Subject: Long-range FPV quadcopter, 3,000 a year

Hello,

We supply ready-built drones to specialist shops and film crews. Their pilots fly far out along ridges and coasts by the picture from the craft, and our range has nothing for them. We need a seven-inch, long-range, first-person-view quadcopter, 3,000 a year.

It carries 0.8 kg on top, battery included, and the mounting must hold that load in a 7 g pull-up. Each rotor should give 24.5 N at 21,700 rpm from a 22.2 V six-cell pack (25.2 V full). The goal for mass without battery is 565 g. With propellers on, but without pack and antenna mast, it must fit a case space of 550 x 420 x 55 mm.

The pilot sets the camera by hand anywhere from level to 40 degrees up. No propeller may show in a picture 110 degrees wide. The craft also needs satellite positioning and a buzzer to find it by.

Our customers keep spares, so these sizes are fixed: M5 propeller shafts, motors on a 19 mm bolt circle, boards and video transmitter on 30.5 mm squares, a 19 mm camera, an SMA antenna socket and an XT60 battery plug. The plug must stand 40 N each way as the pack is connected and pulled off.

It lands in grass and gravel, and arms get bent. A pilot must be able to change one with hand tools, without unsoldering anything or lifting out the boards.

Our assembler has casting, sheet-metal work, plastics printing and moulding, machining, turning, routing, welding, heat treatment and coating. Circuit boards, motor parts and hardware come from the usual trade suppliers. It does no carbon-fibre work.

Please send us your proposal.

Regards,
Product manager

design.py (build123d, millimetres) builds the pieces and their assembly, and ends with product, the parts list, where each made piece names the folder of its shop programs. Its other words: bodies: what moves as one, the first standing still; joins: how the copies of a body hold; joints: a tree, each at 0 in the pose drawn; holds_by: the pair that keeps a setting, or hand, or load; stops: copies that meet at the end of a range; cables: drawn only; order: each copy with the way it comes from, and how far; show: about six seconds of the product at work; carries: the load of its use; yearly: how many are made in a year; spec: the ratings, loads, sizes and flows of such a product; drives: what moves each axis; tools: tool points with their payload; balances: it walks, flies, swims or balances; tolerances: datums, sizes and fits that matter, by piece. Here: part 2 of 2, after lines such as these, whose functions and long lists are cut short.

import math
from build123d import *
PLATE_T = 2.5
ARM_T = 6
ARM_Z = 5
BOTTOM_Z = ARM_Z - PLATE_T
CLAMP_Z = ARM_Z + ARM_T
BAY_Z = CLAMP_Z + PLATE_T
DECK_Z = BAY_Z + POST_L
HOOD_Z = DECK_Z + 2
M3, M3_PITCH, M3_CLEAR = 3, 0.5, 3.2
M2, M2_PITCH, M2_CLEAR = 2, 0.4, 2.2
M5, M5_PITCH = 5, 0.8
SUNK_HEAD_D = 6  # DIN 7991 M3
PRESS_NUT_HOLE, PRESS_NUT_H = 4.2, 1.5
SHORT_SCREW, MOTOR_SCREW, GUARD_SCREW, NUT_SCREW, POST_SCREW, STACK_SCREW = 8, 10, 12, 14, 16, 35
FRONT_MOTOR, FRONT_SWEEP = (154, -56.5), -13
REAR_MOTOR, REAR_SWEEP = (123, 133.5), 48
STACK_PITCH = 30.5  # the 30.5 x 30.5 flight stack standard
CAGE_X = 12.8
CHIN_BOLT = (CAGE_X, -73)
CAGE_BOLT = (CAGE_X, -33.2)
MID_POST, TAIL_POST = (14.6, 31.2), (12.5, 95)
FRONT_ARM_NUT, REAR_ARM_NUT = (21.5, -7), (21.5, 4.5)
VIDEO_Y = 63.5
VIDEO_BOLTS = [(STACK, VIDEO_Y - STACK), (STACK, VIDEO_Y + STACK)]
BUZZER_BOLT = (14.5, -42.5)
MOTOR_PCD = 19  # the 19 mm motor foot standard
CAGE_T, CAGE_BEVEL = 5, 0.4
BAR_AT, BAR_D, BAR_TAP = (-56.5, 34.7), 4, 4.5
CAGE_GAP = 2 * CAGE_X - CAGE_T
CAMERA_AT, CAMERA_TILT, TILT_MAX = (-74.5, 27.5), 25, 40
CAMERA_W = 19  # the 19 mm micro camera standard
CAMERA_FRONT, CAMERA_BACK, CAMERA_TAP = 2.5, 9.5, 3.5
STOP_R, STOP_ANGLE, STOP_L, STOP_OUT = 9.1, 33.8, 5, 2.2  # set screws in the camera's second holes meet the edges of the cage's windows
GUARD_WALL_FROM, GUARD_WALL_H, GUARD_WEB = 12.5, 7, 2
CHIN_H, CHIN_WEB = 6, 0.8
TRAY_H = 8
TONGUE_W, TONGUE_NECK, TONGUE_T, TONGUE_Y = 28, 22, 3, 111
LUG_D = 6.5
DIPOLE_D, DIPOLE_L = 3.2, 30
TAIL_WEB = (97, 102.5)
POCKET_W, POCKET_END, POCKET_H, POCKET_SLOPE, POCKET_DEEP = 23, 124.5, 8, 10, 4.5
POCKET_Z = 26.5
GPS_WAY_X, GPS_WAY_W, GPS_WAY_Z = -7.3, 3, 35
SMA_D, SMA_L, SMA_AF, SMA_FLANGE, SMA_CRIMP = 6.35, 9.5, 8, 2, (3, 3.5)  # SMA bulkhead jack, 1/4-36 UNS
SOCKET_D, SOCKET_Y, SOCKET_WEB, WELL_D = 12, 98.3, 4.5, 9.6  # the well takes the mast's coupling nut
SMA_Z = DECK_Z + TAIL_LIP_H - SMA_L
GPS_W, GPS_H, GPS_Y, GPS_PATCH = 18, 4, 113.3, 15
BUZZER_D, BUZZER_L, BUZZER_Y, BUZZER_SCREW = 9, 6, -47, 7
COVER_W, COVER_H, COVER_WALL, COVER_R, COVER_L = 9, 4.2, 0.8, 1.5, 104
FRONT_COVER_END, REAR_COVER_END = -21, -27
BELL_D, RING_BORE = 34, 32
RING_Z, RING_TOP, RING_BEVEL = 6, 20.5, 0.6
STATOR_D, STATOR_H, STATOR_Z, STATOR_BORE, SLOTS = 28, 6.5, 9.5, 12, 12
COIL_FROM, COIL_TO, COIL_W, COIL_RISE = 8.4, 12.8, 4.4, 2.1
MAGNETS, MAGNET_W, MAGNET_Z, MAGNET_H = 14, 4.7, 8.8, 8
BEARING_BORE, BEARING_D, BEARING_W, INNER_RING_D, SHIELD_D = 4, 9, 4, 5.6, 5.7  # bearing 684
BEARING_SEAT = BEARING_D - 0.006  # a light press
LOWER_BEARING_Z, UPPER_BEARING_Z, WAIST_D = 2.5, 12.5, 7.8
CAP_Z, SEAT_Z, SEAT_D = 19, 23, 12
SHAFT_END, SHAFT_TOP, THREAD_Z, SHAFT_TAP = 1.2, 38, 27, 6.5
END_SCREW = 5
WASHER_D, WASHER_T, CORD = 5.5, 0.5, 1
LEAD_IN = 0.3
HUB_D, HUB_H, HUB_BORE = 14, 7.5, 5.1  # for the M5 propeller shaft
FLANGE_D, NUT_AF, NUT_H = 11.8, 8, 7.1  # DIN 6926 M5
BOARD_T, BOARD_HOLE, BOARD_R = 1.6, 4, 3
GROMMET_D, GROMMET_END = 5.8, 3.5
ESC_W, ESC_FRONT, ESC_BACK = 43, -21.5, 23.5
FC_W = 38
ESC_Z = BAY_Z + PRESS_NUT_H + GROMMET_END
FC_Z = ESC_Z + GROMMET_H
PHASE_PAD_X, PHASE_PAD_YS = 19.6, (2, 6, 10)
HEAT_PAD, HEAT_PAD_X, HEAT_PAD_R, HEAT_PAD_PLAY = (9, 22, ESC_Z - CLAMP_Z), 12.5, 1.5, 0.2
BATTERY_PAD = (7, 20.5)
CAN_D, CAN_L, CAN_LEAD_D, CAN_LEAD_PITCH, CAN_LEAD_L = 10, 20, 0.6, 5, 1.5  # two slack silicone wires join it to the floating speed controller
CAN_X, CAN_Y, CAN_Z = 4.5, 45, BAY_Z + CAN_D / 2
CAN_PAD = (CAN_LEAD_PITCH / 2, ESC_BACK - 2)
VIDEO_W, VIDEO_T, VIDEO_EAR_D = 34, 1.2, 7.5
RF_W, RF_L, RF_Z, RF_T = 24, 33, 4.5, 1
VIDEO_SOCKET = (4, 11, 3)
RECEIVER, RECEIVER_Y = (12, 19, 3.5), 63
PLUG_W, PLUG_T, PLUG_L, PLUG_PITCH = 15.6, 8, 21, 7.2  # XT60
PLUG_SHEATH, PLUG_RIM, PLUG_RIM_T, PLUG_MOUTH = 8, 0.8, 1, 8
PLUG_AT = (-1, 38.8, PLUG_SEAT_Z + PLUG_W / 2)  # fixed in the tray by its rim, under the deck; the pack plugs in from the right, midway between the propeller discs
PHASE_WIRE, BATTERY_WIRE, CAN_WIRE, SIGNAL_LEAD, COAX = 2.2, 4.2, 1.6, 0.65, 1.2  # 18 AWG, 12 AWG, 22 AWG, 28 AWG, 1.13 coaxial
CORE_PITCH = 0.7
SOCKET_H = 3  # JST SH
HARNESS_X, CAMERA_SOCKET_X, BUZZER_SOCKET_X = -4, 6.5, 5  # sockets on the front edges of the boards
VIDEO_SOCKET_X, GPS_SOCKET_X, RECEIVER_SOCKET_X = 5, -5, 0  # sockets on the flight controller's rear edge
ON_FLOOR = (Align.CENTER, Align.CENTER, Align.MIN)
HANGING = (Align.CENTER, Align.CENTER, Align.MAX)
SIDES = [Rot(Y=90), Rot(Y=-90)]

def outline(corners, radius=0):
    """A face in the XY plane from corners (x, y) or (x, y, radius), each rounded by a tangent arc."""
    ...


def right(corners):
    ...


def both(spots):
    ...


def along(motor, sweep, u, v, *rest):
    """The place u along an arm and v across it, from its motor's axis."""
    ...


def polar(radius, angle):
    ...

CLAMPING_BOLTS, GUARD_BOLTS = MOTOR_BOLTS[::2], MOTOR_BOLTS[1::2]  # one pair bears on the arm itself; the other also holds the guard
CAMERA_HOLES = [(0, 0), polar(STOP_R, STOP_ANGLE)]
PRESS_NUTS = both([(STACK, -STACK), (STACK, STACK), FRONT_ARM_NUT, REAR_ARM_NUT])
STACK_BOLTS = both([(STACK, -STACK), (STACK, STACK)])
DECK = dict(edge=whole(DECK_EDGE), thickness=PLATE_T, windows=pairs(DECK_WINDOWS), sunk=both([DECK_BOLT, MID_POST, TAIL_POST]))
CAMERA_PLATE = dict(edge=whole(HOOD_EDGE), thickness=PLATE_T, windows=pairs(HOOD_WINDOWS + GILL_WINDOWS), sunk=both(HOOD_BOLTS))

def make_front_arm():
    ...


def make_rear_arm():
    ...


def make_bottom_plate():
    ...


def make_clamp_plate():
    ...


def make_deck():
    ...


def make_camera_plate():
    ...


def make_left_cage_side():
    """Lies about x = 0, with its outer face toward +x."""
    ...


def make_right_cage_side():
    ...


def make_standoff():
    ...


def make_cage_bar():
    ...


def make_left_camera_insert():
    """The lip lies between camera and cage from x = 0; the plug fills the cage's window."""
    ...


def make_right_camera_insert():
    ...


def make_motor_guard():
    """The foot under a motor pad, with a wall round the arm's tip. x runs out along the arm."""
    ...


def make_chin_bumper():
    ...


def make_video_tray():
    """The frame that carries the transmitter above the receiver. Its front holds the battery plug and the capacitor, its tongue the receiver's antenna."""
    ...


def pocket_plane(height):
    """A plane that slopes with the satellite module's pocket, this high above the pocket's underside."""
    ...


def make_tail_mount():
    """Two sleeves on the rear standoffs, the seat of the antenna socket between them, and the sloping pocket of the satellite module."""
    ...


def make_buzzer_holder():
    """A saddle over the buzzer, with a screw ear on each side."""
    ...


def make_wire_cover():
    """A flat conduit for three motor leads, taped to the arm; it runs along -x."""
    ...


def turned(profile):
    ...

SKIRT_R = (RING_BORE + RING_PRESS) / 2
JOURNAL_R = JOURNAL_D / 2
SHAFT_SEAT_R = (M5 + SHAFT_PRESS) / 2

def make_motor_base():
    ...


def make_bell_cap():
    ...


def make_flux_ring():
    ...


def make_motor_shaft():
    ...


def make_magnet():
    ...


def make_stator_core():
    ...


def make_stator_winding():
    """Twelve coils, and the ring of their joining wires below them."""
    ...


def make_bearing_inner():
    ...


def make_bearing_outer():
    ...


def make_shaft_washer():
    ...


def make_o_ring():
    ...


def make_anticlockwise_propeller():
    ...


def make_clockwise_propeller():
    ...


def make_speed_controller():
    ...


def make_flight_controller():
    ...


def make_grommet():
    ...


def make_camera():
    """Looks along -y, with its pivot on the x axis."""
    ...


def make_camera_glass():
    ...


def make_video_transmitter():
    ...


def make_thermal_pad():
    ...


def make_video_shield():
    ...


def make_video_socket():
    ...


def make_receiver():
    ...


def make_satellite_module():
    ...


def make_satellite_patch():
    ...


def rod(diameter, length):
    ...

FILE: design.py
def make_antenna_socket():
    """Stands on the upper face of its hexagon flange."""
    with BuildPart() as jack:
        Cylinder(SMA_D / 2, SMA_L, align=ON_FLOOR)
        chamfer(jack.edges().sort_by(Axis.Z)[-1], LEAD_IN)
        with Locations((0, 0, SMA_L)):
            Hole(2.3, 1.9)
        with BuildSketch():
            RegularPolygon(SMA_AF / 2, 6, major_radius=False)
        extrude(amount=-SMA_FLANGE)
        Cylinder(SMA_CRIMP[0] / 2, SMA_FLANGE + SMA_CRIMP[1], align=HANGING)
    return jack.part


def make_receiver_antenna():
    return rod(DIPOLE_D, DIPOLE_L)


def make_buzzer():
    with BuildPart() as buzzer:
        add(rod(BUZZER_D, BUZZER_L))
        Hole(1, 1.5)
    return buzzer.part


def make_capacitor():
    with BuildPart() as can:
        add(rod(CAN_D, CAN_L))
        with GridLocations(CAN_LEAD_PITCH, 0, 2, 1):
            Cylinder(CAN_LEAD_D / 2, CAN_LEAD_L, align=HANGING)
    return can.part


def make_battery_plug():
    """The mouth looks along +z; the two bevelled corners key it."""
    def keyed(by):
        w, t = PLUG_W / 2 - by, PLUG_T / 2 - by
        return outline([(-w, -t), (w - 2.5, -t), (w, 2.5 - t), (w, t - 2.5), (w - 2.5, t), (-w, t)], 0.4)
    with BuildPart() as plug:
        extrude(keyed(0), PLUG_L)
        extrude(Plane.XY.offset(PLUG_SHEATH) * keyed(-PLUG_RIM), PLUG_RIM_T)
        extrude(Plane.XY.offset(PLUG_L) * keyed(0.8), -PLUG_MOUTH, mode=Mode.SUBTRACT)
        with Locations((0, 0, PLUG_L - PLUG_MOUTH)):
            with GridLocations(PLUG_PITCH, 0, 2, 1):
                Cylinder(1.75, PLUG_MOUTH - 1, align=ON_FLOOR)
    return plug.part


# ---- Standard parts
def screw(size, length, head, key, socket_top, socket_deep):
    """head: its profile (radius, z) from the shank outward and up to the axis."""
    with BuildPart() as piece:
        revolve(turned([(0, -length), (size / 2 - 0.3, -length), (size / 2, 0.3 - length), *head]), Axis.Z)
        with BuildSketch(Plane.XY.offset(socket_top)):
            RegularPolygon(key / 2, 6, major_radius=False)
        extrude(amount=-socket_deep, mode=Mode.SUBTRACT)
    return piece.part


def make_button_screw(length):
    return screw(M3, length, [(M3 / 2, 0), (2.85, 0), (2.85, 0.9, 1.2), (1.3, 1.65), (0, 1.65)], 2, 1.65, 1.1)


def make_sunk_screw():
    return screw(M3, SHORT_SCREW, [(M3 / 2, (M3 - SUNK_HEAD_D) / 2), (SUNK_HEAD_D / 2, 0), (0, 0)], 2, 0, 1.2)


def make_cap_screw():
    return screw(M2, SHORT_SCREW, [(M2 / 2, 0), (1.9, 0), (1.9, 2, 0.2), (0, 2)], 1.5, 2, 1.1)


def make_stop_screw():
    with BuildPart() as stop:
        Cylinder(M2 / 2, STOP_L, align=HANGING)
        chamfer(stop.edges().sort_by(Axis.Z)[0], 0.25)
        with BuildSketch():
            RegularPolygon(0.45, 6, major_radius=False)
        extrude(amount=-1.5, mode=Mode.SUBTRACT)
    return stop.part


def cross_screw(shank, head_d, head_h):
    """A pan head with a cross recess. shank: its profile (radius, z) from the tip."""
    with BuildPart() as piece:
        revolve(turned([*shank, (head_d / 2, 0), (head_d / 2, head_h, head_h / 2), (0, head_h)]), Axis.Z)
        with Locations((0, 0, head_h)):
            for angle in (0, 90):
                Box(head_d / 2, head_d / 8, head_h / 2, rotation=(0, 0, angle), align=HANGING, mode=Mode.SUBTRACT)
    return piece.part


def make_tapping_screw():
    return cross_screw([(0, -BUZZER_SCREW), (0.2, -BUZZER_SCREW), (1.1, 1.8 - BUZZER_SCREW), (1.1, 0)], 4.2, 1.8)


def make_pan_screw():
    return cross_screw([(0, -NUT_SCREW), (M3 / 2 - 0.3, -NUT_SCREW), (M3 / 2, 0.3 - NUT_SCREW), (M3 / 2, 0)], 5.6, 2.4)


def make_press_nut():
    with BuildPart() as nut:
        Cylinder(3.15, PRESS_NUT_H, align=ON_FLOOR)
        Cylinder(PRESS_NUT_HOLE / 2, 0.9, align=HANGING)
        Hole(M3 / 2)
    return nut.part


def lock_nut(size, across, hex_h, height, flange=0):
    with BuildPart() as nut:
        with BuildSketch():
            RegularPolygon(across / 2, 6, major_radius=False)
        extrude(amount=hex_h)
        Cylinder(across / 2 - 0.2, height, align=ON_FLOOR)
        fillet(nut.faces().sort_by(Axis.Z)[-1].edges(), 0.5)
        if flange:
            revolve(turned([(0, 0), (flange / 2, 0), (flange / 2, 1), (across / 2 - 0.2, 1.8), (0, 1.8)]), Axis.Z)
        Hole(size / 2)
    return nut.part


def make_stack_nut():
    return lock_nut(M3, 5.5, 2.4, 4)


def make_propeller_nut():
    return lock_nut(M5, NUT_AF, 5.2, NUT_H, FLANGE_D)


# ---- Places of the copies. Rotors: name, axis, the way its arm points, hand, angle of its first blade
ROTORS = [("front left", FRONT_MOTOR, FRONT_SWEEP, -1, -22), ("front right", right([FRONT_MOTOR])[0], 180 - FRONT_SWEEP, 1, -38),
          ("rear left", REAR_MOTOR, REAR_SWEEP, 1, 44), ("rear right", right([REAR_MOTOR])[0], 180 - REAR_SWEEP, -1, 22)]
COVER_ENDS = [FRONT_COVER_END, FRONT_COVER_END, REAR_COVER_END, REAR_COVER_END]
MOTORS = [Pos(*at, CLAMP_Z) * Rot(Z=sweep) for _, at, sweep, _, _ in ROTORS]
BELLS = [Pos(*at, CLAMP_Z) * Rot(Z=angle) for _, at, _, _, angle in ROTORS]
CAMERA = Pos(0, *CAMERA_AT) * Rot(X=-CAMERA_TILT)
VIDEO = Pos(0, VIDEO_Y, BAY_Z + TRAY_H)
RF_TOP = VIDEO * Pos(Z=RF_Z + RF_T)
GPS = pocket_plane(POCKET_H - POCKET_DEEP).location * Pos(Y=GPS_Y - TAIL_WEB[1])
UP = Rot(X=180)

if __name__ == "__main__":
    front_arm, rear_arm, standoff, guard, cover = make_front_arm(), make_rear_arm(), make_standoff(), make_motor_guard(), make_wire_cover()
    base, core, winding, cap, flux_ring, magnet, shaft = make_motor_base(), make_stator_core(), make_stator_winding(), make_bell_cap(), make_flux_ring(), make_magnet(), make_motor_shaft()
    inner, outer, washer, o_ring = make_bearing_inner(), make_bearing_outer(), make_shaft_washer(), make_o_ring()
    clockwise, anticlockwise, propeller_nut = make_clockwise_propeller(), make_anticlockwise_propeller(), make_propeller_nut()
    button = {length: make_button_screw(length) for length in (END_SCREW, SHORT_SCREW, MOTOR_SCREW, GUARD_SCREW, NUT_SCREW, POST_SCREW, STACK_SCREW)}
    sunk_screw, cap_screw, tapping_screw, press_nut, stack_nut, grommet = make_sunk_screw(), make_cap_screw(), make_tapping_screw(), make_press_nut(), make_stack_nut(), make_grommet()
    stop_screw, pan_screw, thermal_pad, turned_over = make_stop_screw(), make_pan_screw(), make_thermal_pad(), Pos(Z=CLAMP_Z) * Rot(Y=180)
    assembly = Compound(children=[
        Pos(Z=BOTTOM_Z) * make_bottom_plate(),  # Bottom plate-1
        Pos(Z=ARM_Z) * front_arm,  # Front arm-1
        turned_over * front_arm,  # Front arm-2
        Pos(Z=ARM_Z) * rear_arm,  # Rear arm-1
        turned_over * rear_arm,  # Rear arm-2
        Pos(Z=CLAMP_Z) * make_clamp_plate(),  # Clamp plate-1
        Pos(Z=DECK_Z) * make_deck(),  # Deck-1
        Pos(Z=HOOD_Z) * make_camera_plate(),  # Camera plate-1
        *[Pos(*at, BAY_Z) * press_nut for at in PRESS_NUTS],  # Press nut
        *[Pos(*at, CLAMP_Z) * UP * press_nut for at in both(VIDEO_BOLTS)],  # Press nut
        *[Pos(*at, BAY_Z) * standoff for at in both([MID_POST, TAIL_POST])],  # Standoff
        *[Pos(*at, BOTTOM_Z) * UP * button[NUT_SCREW] for at in both([FRONT_ARM_NUT, REAR_ARM_NUT])],  # Arm screw, thread lock
        *[Pos(*at, BOTTOM_Z) * UP * button[POST_SCREW] for at in both([CAGE_BOLT, MID_POST])],  # Post screw, thread lock
        *[Pos(*at, BOTTOM_Z) * UP * button[STACK_SCREW] for at in STACK_BOLTS],  # Stack screw, thread lock
        *[Pos(*at, BOTTOM_Z - CHIN_WEB) * UP * button[SHORT_SCREW] for at in both([CHIN_BOLT])],  # End screw, thread lock
        *[Pos(*at, CLAMP_Z) * UP * button[SHORT_SCREW] for at in both([TAIL_POST])],  # End screw, thread lock
        *[Pos(*at, DECK_Z + PLATE_T) * sunk_screw for at in DECK["sunk"]],  # Deck screw, thread lock
        *[Pos(*at, HOOD_Z + PLATE_T) * sunk_screw for at in CAMERA_PLATE["sunk"]],  # Deck screw, thread lock
        Pos(X=CAGE_X) * make_left_cage_side(),  # Left cage side-1
        Pos(X=-CAGE_X) * make_right_cage_side(),  # Right cage side-1
        Pos(-CAGE_GAP / 2, *BAR_AT) * SIDES[0] * make_cage_bar(),  # Cage bar-1
        Pos(X=CAMERA_W / 2) * make_left_camera_insert(),  # Left camera insert-1
        Pos(X=-CAMERA_W / 2) * make_right_camera_insert(),  # Right camera insert-1
        CAMERA * make_camera(),  # Camera-1
        CAMERA * make_camera_glass(),  # Camera glass-1
        *[Pos(0, *at) * side * Pos(Z=CAGE_X + CAGE_T / 2) * cap_screw for at in (CAMERA_AT, BAR_AT) for side in SIDES],  # Cage screw, nylon patch
        *[CAMERA * Pos(0, *CAMERA_HOLES[1]) * side * Pos(Z=CAMERA_W / 2 + STOP_OUT) * stop_screw for side in SIDES],  # Stop screw, nylon patch
        make_chin_bumper(),  # Chin bumper-1
        Pos(Z=ARM_Z) * make_buzzer_holder(),  # Buzzer holder-1
        Pos(0, BUZZER_Y, ARM_Z + BUZZER_D / 2) * Rot(X=-90) * make_buzzer(),  # Buzzer-1
        *[Pos(*at, BOTTOM_Z) * UP * tapping_screw for at in both([BUZZER_BOLT])],  # Buzzer screw
        *[motor * Pos(Z=-CLAMP_Z) * guard for motor in MOTORS],  # Motor guard
        *[motor * Pos(X=end) * cover for motor, end in zip(MOTORS, COVER_ENDS)],  # Wire cover
        *[motor * Pos(*at, -ARM_T) * UP * button[MOTOR_SCREW] for motor in MOTORS for at in CLAMPING_BOLTS],  # Motor screw, thread lock
        *[motor * Pos(*at, -ARM_T - GUARD_WEB) * UP * button[GUARD_SCREW] for motor in MOTORS for at in GUARD_BOLTS],  # Guard screw, thread lock
        *[motor * base for motor in MOTORS],  # Motor base
        *[motor * core for motor in MOTORS],  # Stator core
        *[motor * winding for motor in MOTORS],  # Stator winding
        *[motor * Pos(Z=z) * outer for motor in MOTORS for z in (LOWER_BEARING_Z, UPPER_BEARING_Z)],  # Bearing outer ring
        *[motor * Pos(Z=z) * inner for motor in MOTORS for z in (LOWER_BEARING_Z, UPPER_BEARING_Z)],  # Bearing inner ring
        *[bell * shaft for bell in BELLS],  # Motor shaft
        *[bell * cap for bell in BELLS],  # Bell cap
        *[bell * flux_ring for bell in BELLS],  # Flux ring
        *[bell * Rot(Z=k * 360 / MAGNETS) * magnet for bell in BELLS for k in range(MAGNETS)],  # Magnet
        *[bell * Pos(Z=LOWER_BEARING_Z - WASHER_T) * washer for bell in BELLS],  # Shaft washer
        *[bell * Pos(Z=(SHAFT_END + LOWER_BEARING_Z - WASHER_T) / 2) * o_ring for bell in BELLS],  # Preload O-ring
        *[bell * Pos(Z=SHAFT_END) * UP * button[END_SCREW] for bell in BELLS],  # Shaft screw, thread lock
        *[bell * Pos(Z=SEAT_Z) * clockwise for bell, rotor in zip(BELLS, ROTORS) if rotor[3] < 0],  # Clockwise propeller
        *[bell * Pos(Z=SEAT_Z) * anticlockwise for bell, rotor in zip(BELLS, ROTORS) if rotor[3] > 0],  # Anticlockwise propeller
        *[bell * Pos(Z=SEAT_Z + HUB_H) * propeller_nut for bell in BELLS],  # Propeller lock nut
        *[Pos(*at, CLAMP_Z) * thermal_pad for at in both([(HEAT_PAD_X, 0)])],  # Thermal pad
        Pos(Z=ESC_Z) * make_speed_controller(),  # Speed controller-1
        Pos(Z=FC_Z) * make_flight_controller(),  # Flight controller-1
        *[Pos(*at, z - GROMMET_END) * grommet for z in (ESC_Z, FC_Z) for at in STACK_BOLTS],  # Stack grommet
        *[Pos(*at, FC_Z + BOARD_T + GROMMET_END) * stack_nut for at in STACK_BOLTS],  # Stack lock nut
        Pos(CAN_X, CAN_Y, CAN_Z) * Rot(X=90) * make_capacitor(),  # Capacitor-1
        Pos(*PLUG_AT) * SIDES[1] * make_battery_plug(),  # Battery plug-1
        Pos(Z=BAY_Z) * make_video_tray(),  # Video tray-1
        Pos(0, RECEIVER_Y, BAY_Z) * make_receiver(),  # Receiver-1
        Pos(-DIPOLE_L / 2, TONGUE_Y, BAY_Z + LUG_D / 2) * SIDES[0] * make_receiver_antenna(),  # Receiver antenna-1
        VIDEO * make_video_transmitter(),  # Video transmitter-1
        RF_TOP * Pos(X=-VIDEO_SOCKET[0] / 2) * make_video_shield(),  # Video shield-1
        RF_TOP * Pos(X=(RF_W - VIDEO_SOCKET[0]) / 2) * make_video_socket(),  # Video socket-1
        *[Pos(*at, BAY_Z + TRAY_H + VIDEO_T) * pan_screw for at in both(VIDEO_BOLTS)],  # Video screw, thread lock
        make_tail_mount(),  # Tail mount-1
        Pos(0, SOCKET_Y, SMA_Z) * make_antenna_socket(),  # Antenna socket-1
        GPS * make_satellite_module(),  # Satellite module-1
        GPS * Pos(Z=GPS_H) * make_satellite_patch(),  # Satellite patch-1
    ])

# ---- The product
def copies(name, *numbers):
    return [f"{name}-{n}" for n in numbers]


def span(name, first, count):
    return copies(name, *range(first, first + count))


def made(folder, material, finish, **more):
    return {"folder": folder, "material": material, "finish": finish, **more}


def bought(name, material, finish, grams, **more):
    return {"bought": name, "material": material, "finish": finish, "grams": grams, **more}


def thread(male, size, pitch, start, end):
    return {"male": male, "d": size, "pitch": pitch, "from": list(start), "to": list(end)}


def button_head(length):
    return {"bought": f"ISO7380 M3x{length}", "finish": "blackened steel"}


def put(names, way, travel):
    return {"put": [names] if isinstance(names, str) else names, "from": list(way), "travel": travel}


def cable(d, finish, *points):
    """points: (place, direction) on the frame, or (place, direction, body)."""
    return {"d": d, "finish": finish, "through": [[p[2] if len(p) > 2 else "frame", [round(v, 2) for v in p[0]], [round(v, 3) for v in p[1]]] for p in points]}


def loom(colours, *points):
    """Signal cores that lie side by side along +x. The sockets under a board count their pins the other way from those on top."""
    shifts = [(k - (len(colours) - 1) / 2) * CORE_PITCH for k in range(len(colours))]
    return [cable(SIGNAL_LEAD, f"{colour} rubber", *[((at[0] + shift, *at[1:]), *rest) for at, *rest in points]) for colour, shift in zip(colours, shifts)]


FOUR_CORES = ["white", "yellow", "black", "red"]
VIDEO_CORES = ["white", "black", "yellow", "black", "red"]
CARBON, GREEN = ("phenolic laminate", "#2b2b2e plastic"), ("TPU", "#0b7a4b plastic")
ALLOY = ("aluminium 7075-T6", "black anodised")
ABOVE, BELOW, LEFT, RIGHT, AHEAD, BEHIND = (0, 0, 1), (0, 0, -1), (1, 0, 0), (-1, 0, 0), (0, -1, 0), (0, 1, 0)
STATOR = "wound stator 2806.5, 12 slots, 1350 KV, 25.2 V 45 A"
CAMERA_UNIT = "FPV micro camera 19 mm, 1200 TVL, 5 V 0.6 W"
VIDEO_UNIT = "video transmitter 5.8 GHz 1.6 W, 7 to 26 V, 30.5 mm mount"
GPS_UNIT = "GPS receiver module 18 x 18 with patch antenna, 5 V 0.15 W"
PROPELLERS = ["Clockwise propeller-1", "Anticlockwise propeller-1", "Anticlockwise propeller-2", "Clockwise propeller-2"]
RATED_NM, PEAK_NM, LOADED_RPM, THRUST_N, PAYLOAD_KG, PULL_UP_G = 0.17, 0.31, 21700, 24.5, 0.8, 7
PLUG_N = 40  # to mate and to part an XT60


def rotor_copies(n):
    return [*(f"{name}-{n}" for name in ("Motor shaft", "Bell cap", "Flux ring", "Shaft washer", "Preload O-ring", "Shaft screw, thread lock", "Propeller lock nut")),
            PROPELLERS[n - 1], *span("Bearing inner ring", 2 * n - 1, 2), *magnets(n)]


def magnets(n):
    return span("Magnet", MAGNETS * (n - 1) + 1, MAGNETS)


def motor_joins(n):
    return [[f"Stator core-{n}", f"Motor base-{n}", "glue"], [f"Motor shaft-{n}", f"Bell cap-{n}", "press"],
            [f"Flux ring-{n}", f"Bell cap-{n}", "press"],  # pressed with retaining compound
            *([f"Bearing outer ring-{k}", f"Motor base-{n}", "press"] for k in (2 * n - 1, 2 * n)),
            *([m, f"Flux ring-{n}", "glue"] for m in magnets(n)),
            [f"Wire cover-{n}", ["Front arm-1", "Front arm-2", "Rear arm-1", "Rear arm-2"][n - 1], "glue"]]  # double-sided tape


def motor_steps(n):
    # Each magnet goes in from below, and outward between two fingers. The finished bell is balanced to G6.3 with putty, which is not drawn
    inward = [polar(-3, ROTORS[n - 1][4] + k * 360 / MAGNETS) for k in range(MAGNETS)]
    bell = [put(f"Flux ring-{n}", ABOVE, 20), put(f"Bell cap-{n}", ABOVE, 15),
            *({"put": [magnet], "path": [[*way, 0], [0, 0, -RING_TOP]]} for magnet, way in zip(magnets(n), inward)), put(f"Motor shaft-{n}", BELOW, 35)]
    motor = [put(f"Motor base-{n}", ABOVE, 20),
             put([f"Bearing outer ring-{2 * n - 1}", f"Bearing inner ring-{2 * n - 1}"], BELOW, 12), put([f"Bearing outer ring-{2 * n}", f"Bearing inner ring-{2 * n}"], ABOVE, 10),
             put([f"Stator core-{n}", f"Stator winding-{n}"], ABOVE, 15), put(f"@bell {n}", ABOVE, 25),
             put(f"Shaft washer-{n}", BELOW, 8), put(f"Preload O-ring-{n}", BELOW, 8), put(f"Shaft screw, thread lock-{n}", BELOW, 12)]
    return [{"group": f"bell {n}", "steps": bell}, {"group": f"motor {n}", "steps": motor}, put(f"@motor {n}", ABOVE, 15),
            put(span("Motor screw, thread lock", 2 * n - 1, 2), BELOW, 20), put(f"Motor guard-{n}", BELOW, 15), put(span("Guard screw, thread lock", 2 * n - 1, 2), BELOW, 20)]


def motor_leads(n):
    """Three leads from under the winding, through the arm's cover, to their pads on the speed controller."""
    _, at, sweep, _, _ = ROTORS[n - 1]
    side, aft = math.copysign(1, at[0]), math.copysign(1, at[1])
    inward, lying, end = (*polar(-1, sweep), 0), CLAMP_Z + COVER_H / 2, COVER_ENDS[n - 1]
    leads = []
    for k, pad_y in enumerate(PHASE_PAD_YS):
        v = side * aft * (k - 1) * (PHASE_WIRE + 0.1)
        leads.append(cable(PHASE_WIRE, "black silicone",
                           (along(at, sweep, -9.5, v, CLAMP_Z + STATOR_Z - COIL_RISE - 1.4), (inward[0], inward[1], -0.8)),
                           (along(at, sweep, end, v, lying), inward), (along(at, sweep, end - COVER_L - k * (aft < 0) * PHASE_WIRE / 2, v, lying), inward),
                           ((side * PHASE_PAD_X, aft * pad_y, ESC_Z + BOARD_T + PHASE_WIRE / 2), (-side, -aft * 0.6, -0.2))))
    return leads


def body_leads():
    esc_top, fc_top, fc_under, edge = ESC_Z + BOARD_T, FC_Z + BOARD_T + SOCKET_H / 2, FC_Z - SOCKET_H / 2, FC_W / 2 - 1
    pad_z, (plug_x, plug_y, plug_z), (pad_x, pad_y) = esc_top + BATTERY_WIRE / 2, PLUG_AT, BATTERY_PAD
    rf_z, back_y = BAY_Z + TRAY_H + RF_Z + RF_T, VIDEO_Y + RF_L / 2
    camera_back, camera_axis = along(CAMERA_AT, -CAMERA_TILT, CAMERA_BACK, 0), (0, *polar(1, -CAMERA_TILT))
    over_plug, can_pad_z = DECK_Z - 1.5, ESC_Z - CAN_WIRE / 2
    return [
        cable(BATTERY_WIRE, "red silicone", ((pad_x, pad_y, pad_z), (0.9, 1, 0.3)), ((10, 27.5, 24), (0.1, 1, 0.2)), ((7, 35.5, 25.5), (-1, 1, 0.2)),
              ((plug_x, plug_y, plug_z - PLUG_PITCH / 2), RIGHT)),
        cable(BATTERY_WIRE, "black silicone", ((-pad_x, pad_y, pad_z), (1, 0.4, 0)), ((4.4, 23, 25), (1, 0.3, 0.75)), ((9, 28, 29.5), (0.25, 1, 0.5)), ((7, 35.5, 32.5), (-0.9, 1, 0.3)),
              ((plug_x, plug_y, plug_z + PLUG_PITCH / 2), RIGHT)),
        cable(CAN_WIRE, "red silicone", ((CAN_X + CAN_LEAD_PITCH / 2, CAN_Y + CAN_LEAD_L, CAN_Z), (0, 1, -0.3)), ((2, 52, 15.5), (-1, 0, -0.3)), ((-4.5, 44.5, 14.5), AHEAD),
              ((-2.3, 29, 14.5), AHEAD), ((*CAN_PAD, can_pad_z), (1, -0.7, 0.7))),
        cable(CAN_WIRE, "black silicone", ((CAN_X - CAN_LEAD_PITCH / 2, CAN_Y + CAN_LEAD_L, CAN_Z), (-1, 0, -0.5)), ((-1.5, 44.5, 16.5), (-0.8, -1, -0.4)), ((-3.5, 38.5, 16.3), (-0.1, -1, 0)),
              ((-4.3, 31, 15.5), AHEAD), ((-CAN_PAD[0], CAN_PAD[1], can_pad_z), (0.1, -1, 0.2))),
        *loom(["black", "red", *["grey"] * 6], ((HARNESS_X, ESC_FRONT + 1, esc_top + SOCKET_H / 2), AHEAD), ((HARNESS_X, ESC_FRONT - 4.5, (esc_top + fc_top) / 2 + 0.7), ABOVE),
              ((HARNESS_X, -edge, fc_top), BEHIND)),
        *loom(["red", "black", "yellow"], ((CAMERA_SOCKET_X - 2, *camera_back), camera_axis, "camera"), ((CAMERA_SOCKET_X, -54, 19), BEHIND), ((CAMERA_SOCKET_X, -40, 31), BEHIND),
              ((CAMERA_SOCKET_X, -edge, fc_top), BEHIND)),
        *loom(["black", "red"], ((0, BUZZER_Y + BUZZER_L, ARM_Z + BUZZER_D - 2), (0, 0.25, 1)), ((2, -34, 21), (0.2, 1, 0.6)), ((BUZZER_SOCKET_X, -edge, fc_under), BEHIND)),
        *loom(VIDEO_CORES, ((VIDEO_SOCKET_X, edge, fc_top), BEHIND), ((5.5, 25, 34), (0.1, 1, 0.8)), ((6.5, plug_y, over_plug), BEHIND),
              (((RF_W - VIDEO_SOCKET[0]) / 2, VIDEO_Y - VIDEO_SOCKET[1] / 2, rf_z + VIDEO_SOCKET[2] / 2), BEHIND)),
        *loom(FOUR_CORES[::-1], ((RECEIVER_SOCKET_X, edge, fc_under), (0, 1, 0.4)), ((-1.8, 25.5, 26), (-0.3, 1, -0.7)), ((-2.8, 30, 20.5), (0, 0.7, -1)), ((-2.8, 35, 17.6), BEHIND),
              ((-2.8, 43.5, 17.6), BEHIND), ((-2.8, 50.5, 19.5), BEHIND), ((-2.8, RECEIVER_Y - RECEIVER[1] / 2 + 3, BAY_Z + RECEIVER[2]), (0, 1, -0.6))),
        *loom(FOUR_CORES, ((GPS_SOCKET_X, edge, fc_top), BEHIND), ((-2, 29, 35.5), (0.4, 1, 0.4)), ((1.3, plug_y, over_plug), BEHIND), ((GPS_WAY_X, 85, 36.5), BEHIND),
              ((GPS_WAY_X, TAIL_WEB[1], GPS_WAY_Z + 1), BEHIND), ((GPS_WAY_X, TAIL_WEB[1] + 4.5, POCKET_Z + POCKET_H - 1.2), (0, 1, -0.8))),
        cable(COAX, "black rubber", ((0, back_y, rf_z - RF_T / 2), BEHIND), ((0, 87, 24), (0, 1, -0.6)), ((0, SOCKET_Y - 5, 22), BEHIND),
              ((0, SOCKET_Y, SMA_Z - SMA_FLANGE - SMA_CRIMP[1]), (0, 0.5, 1))),
        cable(COAX, "black rubber", ((-3, RECEIVER_Y + RECEIVER[1] / 2, BAY_Z + RECEIVER[2] / 2), BEHIND), ((-3, 98, BAY_Z + TRAY_H + 1.3), BEHIND),
              ((0, TONGUE_Y - 6, BAY_Z + TRAY_H + 1.5), (0.2, 1, 0)), ((0, TONGUE_Y, BAY_Z + (LUG_D + DIPOLE_D) / 2), (0, 0.4, -1))),
    ]


product = {
    "name": "7-inch long-range FPV quadcopter drone",
    "yearly": 3000,
    "pieces": {
        "Bottom plate": made("bottom_plate", *CARBON),
        "Front arm": made("front_arm", *ALLOY),
        "Rear arm": made("rear_arm", *ALLOY),
        "Clamp plate": made("clamp_plate", *CARBON),
        "Deck": made("deck", *CARBON),
        "Camera plate": made("camera_plate", *CARBON),
        "Left cage side": made("left_cage_side", ALLOY[0], "dark grey anodised"),
        "Right cage side": made("right_cage_side", ALLOY[0], "dark grey anodised"),
        "Cage bar": made("cage_bar", *ALLOY),
        "Standoff": made("standoff", *ALLOY),
        "Left camera insert": made("left_camera_insert", *GREEN),
        "Right camera insert": made("right_camera_insert", *GREEN),
        "Chin bumper": made("chin_bumper", *GREEN),
        "Motor guard": made("motor_guard", *GREEN),
        "Video tray": made("video_tray", *GREEN),
        "Tail mount": made("tail_mount", *GREEN),
        "Buzzer holder": made("buzzer_holder", "TPU", "black plastic"),
        "Wire cover": made("wire_cover", "PVC", "black plastic"),
        "Motor base": made("motor_base", *ALLOY),
        "Bell cap": made("bell_cap", *ALLOY),
        "Flux ring": made("flux_ring", "mild steel S235", "nickel"),
        "Motor shaft": made("motor_shaft", "stainless steel 420", "stainless steel"),
        "Clockwise propeller": made("clockwise_propeller", "PA6-GF30", "#454548 plastic"),
        "Anticlockwise propeller": made("anticlockwise_propeller", "PA6-GF30", "#454548 plastic"),
        "Speed controller": made("speed_controller", "FR4", "black"),
        "Flight controller": made("flight_controller", "FR4", "black"),
        "Stator core": bought(STATOR, "electrical steel", "dark green paint", 12.6),
        "Stator winding": bought(STATOR, "copper", "copper", 9),
        "Magnet": bought("neodymium arc magnet N52H, 8 x 4.7 x 1.2", "neodymium", "nickel", 0.35),
        "Bearing outer ring": {"bought": "BEARING 684"},
        "Bearing inner ring": {"bought": "BEARING 684"},
        "Shaft washer": bought("brass shim washer 4.1 x 5.5 x 0.5", "brass", "brass", 0.05),
        "Preload O-ring": {"bought": "ORING 4x1"},
        "Shaft screw, thread lock": button_head(END_SCREW),
        "End screw, thread lock": button_head(SHORT_SCREW),
        "Motor screw, thread lock": button_head(MOTOR_SCREW),
        "Guard screw, thread lock": button_head(GUARD_SCREW),
        "Arm screw, thread lock": button_head(NUT_SCREW),
        "Video screw, thread lock": {"bought": f"ISO7045 M3x{NUT_SCREW}", "finish": "zinc steel"},
        "Post screw, thread lock": button_head(POST_SCREW),
        "Stack screw, thread lock": button_head(STACK_SCREW),
        "Deck screw, thread lock": bought("countersunk socket screw DIN 7991 M3x8", "steel", "dark grey steel", 0.5, threads=[thread(True, M3, M3_PITCH, (0, 0, -1.5), (0, 0, -SHORT_SCREW))]),
        "Cage screw, nylon patch": {"bought": f"ISO4762 M2x{SHORT_SCREW}", "finish": "stainless steel"},
        "Stop screw, nylon patch": {"bought": f"ISO4026 M2x{STOP_L}", "finish": "blackened steel"},
        "Buzzer screw": {"bought": f"TAPPING 2.2x{BUZZER_SCREW}", "finish": "blackened steel"},
        "Press nut": {"bought": "CLINCH M3"},
        "Stack lock nut": {"bought": "ISO10511 M3", "finish": "blackened steel"},
        "Propeller lock nut": bought("flanged nylon-insert lock nut DIN 6926 M5", "aluminium", "black anodised", 0.9, threads=[thread(False, M5, M5_PITCH, (0, 0, 0), (0, 0, NUT_H))]),
        "Stack grommet": bought("silicone damping grommet M3 for a 4 mm hole", "silicone", "black rubber", 0.15),
        "Thermal pad": bought("soft insulating thermal gap pad, silicone with boron nitride, 3 W/mK, 22 x 9 x 7.5", "silicone", "dark grey rubber", 2),
        "Camera": bought(CAMERA_UNIT, "ABS", "black plastic", 7.5,  # its threads are brass inserts
                         threads=[thread(False, M2, M2_PITCH, (s * CAMERA_W / 2, *at), (s * (CAMERA_W / 2 - CAMERA_TAP), *at)) for at in CAMERA_HOLES for s in (1, -1)]),
        "Camera glass": bought(CAMERA_UNIT, "glass", "#23203a plastic", 0.3),
        "Video transmitter": bought(VIDEO_UNIT, "FR4", "black plastic", 11),
        "Video shield": bought(VIDEO_UNIT, "nickel silver", "brass", 2),
        "Video socket": bought(VIDEO_UNIT, "PA6", "#e8e0cc plastic", 0.3),
        "Antenna socket": bought("SMA bulkhead jack with coaxial lead, for the 5.8 GHz mast antenna", "brass", "brass", 2.5),
        "Receiver": bought("radio receiver 2.4 GHz in a sleeve, 5 V 0.5 W", "FR4", "black plastic", 1.5),
        "Receiver antenna": bought("mini dipole antenna 2.4 GHz with coaxial lead", "ABS", "black plastic", 1),
        "Satellite module": bought(GPS_UNIT, "FR4", "black plastic", 3),
        "Satellite patch": bought(GPS_UNIT, "ceramic", "#8a7468 plastic", 2.5),
        "Buzzer": bought("active buzzer 9 mm, 5 V 0.15 W", "PBT", "black plastic", 0.8),
        "Capacitor": bought("low-ESR electrolytic capacitor 680 uF 35 V, 10 x 20", "aluminium", "black plastic", 2.8),
        "Battery plug": bought("XT60 battery plug with sheath, male, 60 A, with 12 AWG leads", "PA6", "dark grey plastic", 7),
    },
    "bodies": {"frame": [], **{f"{r[0]} rotor": rotor_copies(n) for n, r in enumerate(ROTORS, 1)},
               "camera": ["Camera-1", "Camera glass-1", *span("Cage screw, nylon patch", 1, 2), *span("Stop screw, nylon patch", 1, 2)]},

    "joins": [
        *(join for n in range(1, 5) for join in motor_joins(n)),
        *([nut, "Clamp plate-1", "press"] for nut in span("Press nut", 1, 12)),
        ["Left camera insert-1", "Left cage side-1", "press"], ["Right camera insert-1", "Right cage side-1", "press"],
        ["Buzzer-1", "Buzzer holder-1", "clamp"], ["Receiver antenna-1", "Video tray-1", "snap"],
        ["Receiver-1", "Clamp plate-1", "glue"],  # double-sided tape
        ["Tail mount-1", "Standoff-2", "press"], ["Tail mount-1", "Standoff-4", "press"], ["Antenna socket-1", "Tail mount-1", "press"],
        ["Satellite module-1", "Tail mount-1", "clamp"],  # pushed in between the pocket's two soft walls, with no screw
        ["Capacitor-1", "Video tray-1", "clamp"], ["Battery plug-1", "Video tray-1", "clamp"],
    ],
    "joints": [
        *({"name": name, "type": "hinge", "on": "frame", "moves": f"{name} rotor", "at": [*at, CLAMP_Z], "axis": [0, 0, hand]} for name, at, _, hand, _ in ROTORS),
        {"name": "camera tilt", "type": "hinge", "on": "frame", "moves": "camera", "at": [0, *CAMERA_AT], "axis": [-1, 0, 0], "range": [-CAMERA_TILT, TILT_MAX - CAMERA_TILT],
         "holds_by": ["Camera-1", "Left camera insert-1"]},  # the pivot screws squeeze both inserts against the camera
    ],
    "stops": [{"joint": "camera tilt", "at": at, "between": ["Stop screw, nylon patch-1", "Left cage side-1"]} for at in (-CAMERA_TILT, TILT_MAX - CAMERA_TILT)],
    # The peak is the torque at 44 A; the lasting torque, at 24 A, is an estimate. The speed is that under the propeller's load.
    "drives": [{"joint": r[0], "by": [f"Stator core-{n}", f"Flux ring-{n}"], "rated": RATED_NM, "peak": PEAK_NM, "speed": LOADED_RPM * 6, "brake": False} for n, r in enumerate(ROTORS, 1)],
    # The payload, with the battery, is strapped to the deck; battery, pad and straps are left off
    "tools": [{"on": "Deck-1", "at": [0, (FRONT_MOTOR[1] + REAR_MOTOR[1]) / 2, DECK_Z + PLATE_T], "payload_kg": PAYLOAD_KG}],
    "balances": True,
    # Rails: battery, 22.2 V (25.2 V full), from the XT60 plug over two 12 AWG leads to the speed controller, and over two 22 AWG wires to its capacitor.
    #   The four motors share 60 A lasting (a hover with the payload takes about 12 A) and 180 A for seconds.
    #   10 V 0.1 A and 3.3 V 0.1 A on the speed controller feed its gate drivers and processors. The harness takes the battery rail, 1 A, to the flight controller,
    #   which makes 12 V 0.6 A for the video transmitter, 5 V 1 A for camera, receiver, satellite module and buzzer, and 3.3 V 0.3 A for itself.
    # Motors 1 to 4: a 50 A bridge each on the speed controller, three 18 AWG leads each; throttle and speed go over the harness. They have no brake or encoder.
    #   The bridges' 2 milliohm MOSFETs lose 2.3 W a channel at 24 A, and 8 W at 44 A. The air of flight cools them, and so do the arms, through the two thermal pads.
    # Camera, transmitter, receiver, satellite module, buzzer: a lead each to a socket of the flight controller; the transmitter's, with 12 V, is the only one of five ways.
    # Antenna socket and dipole: a coaxial lead each to its radio.
    # There is no stop button: the radio disarms the bridges, and the plug isolates them.
    "cables": [*(lead for n in range(1, 5) for lead in motor_leads(n)), *body_leads()],
    "order": [
        put("Bottom plate-1", ABOVE, 10),
        put("Buzzer-1", ABOVE, 15), put("Buzzer holder-1", ABOVE, 20), put(span("Buzzer screw", 1, 2), BELOW, 12),
        *(put(arm, ABOVE, 20) for arm in ("Front arm-1", "Front arm-2", "Rear arm-1", "Rear arm-2")),
        {"group": "clamp plate", "steps": [put("Clamp plate-1", ABOVE, 10), put(span("Press nut", 1, 8), ABOVE, 8), put(span("Press nut", 9, 4), BELOW, 8)]},
        put("@clamp plate", ABOVE, 15), put(span("Arm screw, thread lock", 1, 4), BELOW, 20), put(span("Stack screw, thread lock", 1, 4), BELOW, 40),
        put(span("Standoff", 1, 4), ABOVE, 15), put(copies("Post screw, thread lock", 2, 4), BELOW, 22), put(copies("End screw, thread lock", 3, 4), BELOW, 15),
        {"group": "right cheek", "steps": [put("Right cage side-1", RIGHT, 10), put("Right camera insert-1", LEFT, 10)]},
        {"group": "camera unit", "steps": [put(["Camera-1", "Camera glass-1"], ABOVE, 10), put("Stop screw, nylon patch-1", LEFT, 6), put("Stop screw, nylon patch-2", RIGHT, 6)]},
        {"group": "cage", "steps": [put("Left cage side-1", LEFT, 10), put("Left camera insert-1", RIGHT, 10), put("Cage bar-1", RIGHT, 10), put("Cage screw, nylon patch-3", LEFT, 12),
                                    put("@camera unit", RIGHT, 25), put("Cage screw, nylon patch-1", LEFT, 12), put("@right cheek", RIGHT, 10),
                                    put(copies("Cage screw, nylon patch", 2, 4), RIGHT, 12)]},
        put("@cage", ABOVE, 40), put(copies("Post screw, thread lock", 1, 3), BELOW, 22), put("Chin bumper-1", BELOW, 12), put(copies("End screw, thread lock", 1, 2), BELOW, 15),
        put(span("Wire cover", 1, 4), ABOVE, 10),
        *(step for n in range(1, 5) for step in motor_steps(n)),
        put("Receiver-1", ABOVE, 30), put("Capacitor-1", ABOVE, 30), put("Video tray-1", ABOVE, 30), put("Receiver antenna-1", ABOVE, 10),
        {"group": "speed controller", "steps": [put("Speed controller-1", ABOVE, 10), put(span("Stack grommet", 1, 4), ABOVE, 10)]},
        put(span("Thermal pad", 1, 2), ABOVE, 30), put("@speed controller", ABOVE, 30), put("Battery plug-1", ABOVE, 20),
        {"group": "flight controller", "steps": [put("Flight controller-1", ABOVE, 10), put(span("Stack grommet", 5, 4), ABOVE, 10)]},
        put("@flight controller", ABOVE, 20), put(span("Stack lock nut", 1, 4), ABOVE, 10),
        put(["Video transmitter-1", "Video shield-1", "Video socket-1"], ABOVE, 25), put(span("Video screw, thread lock", 1, 4), ABOVE, 20),
        {"group": "tail", "steps": [put("Tail mount-1", ABOVE, 10), put("Antenna socket-1", BELOW, 20)]},
        put("@tail", ABOVE, 20), put(["Satellite module-1", "Satellite patch-1"], ABOVE, 15),
        put("Deck-1", ABOVE, 15), put(span("Deck screw, thread lock", 1, 6), ABOVE, 12), put("Camera plate-1", ABOVE, 15), put(span("Deck screw, thread lock", 7, 4), ABOVE, 12),
        put(PROPELLERS, ABOVE, 20), put(span("Propeller lock nut", 1, 4), ABOVE, 12),
    ],
    "show": [
        {"move": {"camera tilt": -CAMERA_TILT}, "seconds": 0.6},
        {"move": {"camera tilt": TILT_MAX - CAMERA_TILT}, "seconds": 0.8},
        {"move": {"camera tilt": 0, **{r[0]: 360 for r in ROTORS}}, "seconds": 1.2},
        {"move": {r[0]: 3600 for r in ROTORS}, "seconds": 3.4, "steady": True},
    ],
    "tolerances": {
        "Motor base": {"datums": [[MOTOR_PCD / 2 - 3, 0, 0]], "features": [{"at": [BEARING_SEAT / 2, 0, z + BEARING_W / 2], "size": "JS6"} for z in (LOWER_BEARING_Z, UPPER_BEARING_Z)]},
        "Motor shaft": {"features": [{"at": [JOURNAL_R, 0, UPPER_BEARING_Z], "size": "js5"}, {"at": [SHAFT_SEAT_R, 0, (CAP_Z + SEAT_Z) / 2], "size": "js5"}]},
        "Bell cap": {"features": [{"at": [SKIRT_R, 0, CAP_Z], "size": "js6"}, {"at": [M5 / 2, 0, (CAP_Z + SEAT_Z) / 2], "size": "H7"}]},
        "Flux ring": {"features": [{"at": [RING_BORE / 2, 0, CAP_Z], "size": "JS6"}]},
    },
    "carries": [{"on": ["Deck-1"], "newtons": round(PAYLOAD_KG * 9.81 * PULL_UP_G)}],
    "spec": {"grams": 565, "volts": 22.2, "rpm": LOADED_RPM,
             "loads": [{"on": f"Propeller lock nut-{n}", "newtons": THRUST_N, "way": [0, 0, 1], "at": [*r[1], CLAMP_Z + SEAT_Z + HUB_H]} for n, r in enumerate(ROTORS, 1)]
             + [{"on": "Battery plug-1", "newtons": PLUG_N, "way": list(way)} for way in (LEFT, RIGHT)],
             "mates": [["Motor shaft-1", "M5"], ["Motor base-1", f"PCD {MOTOR_PCD}"], ["Flight controller-1", f"holes {STACK_PITCH}"]]},
}
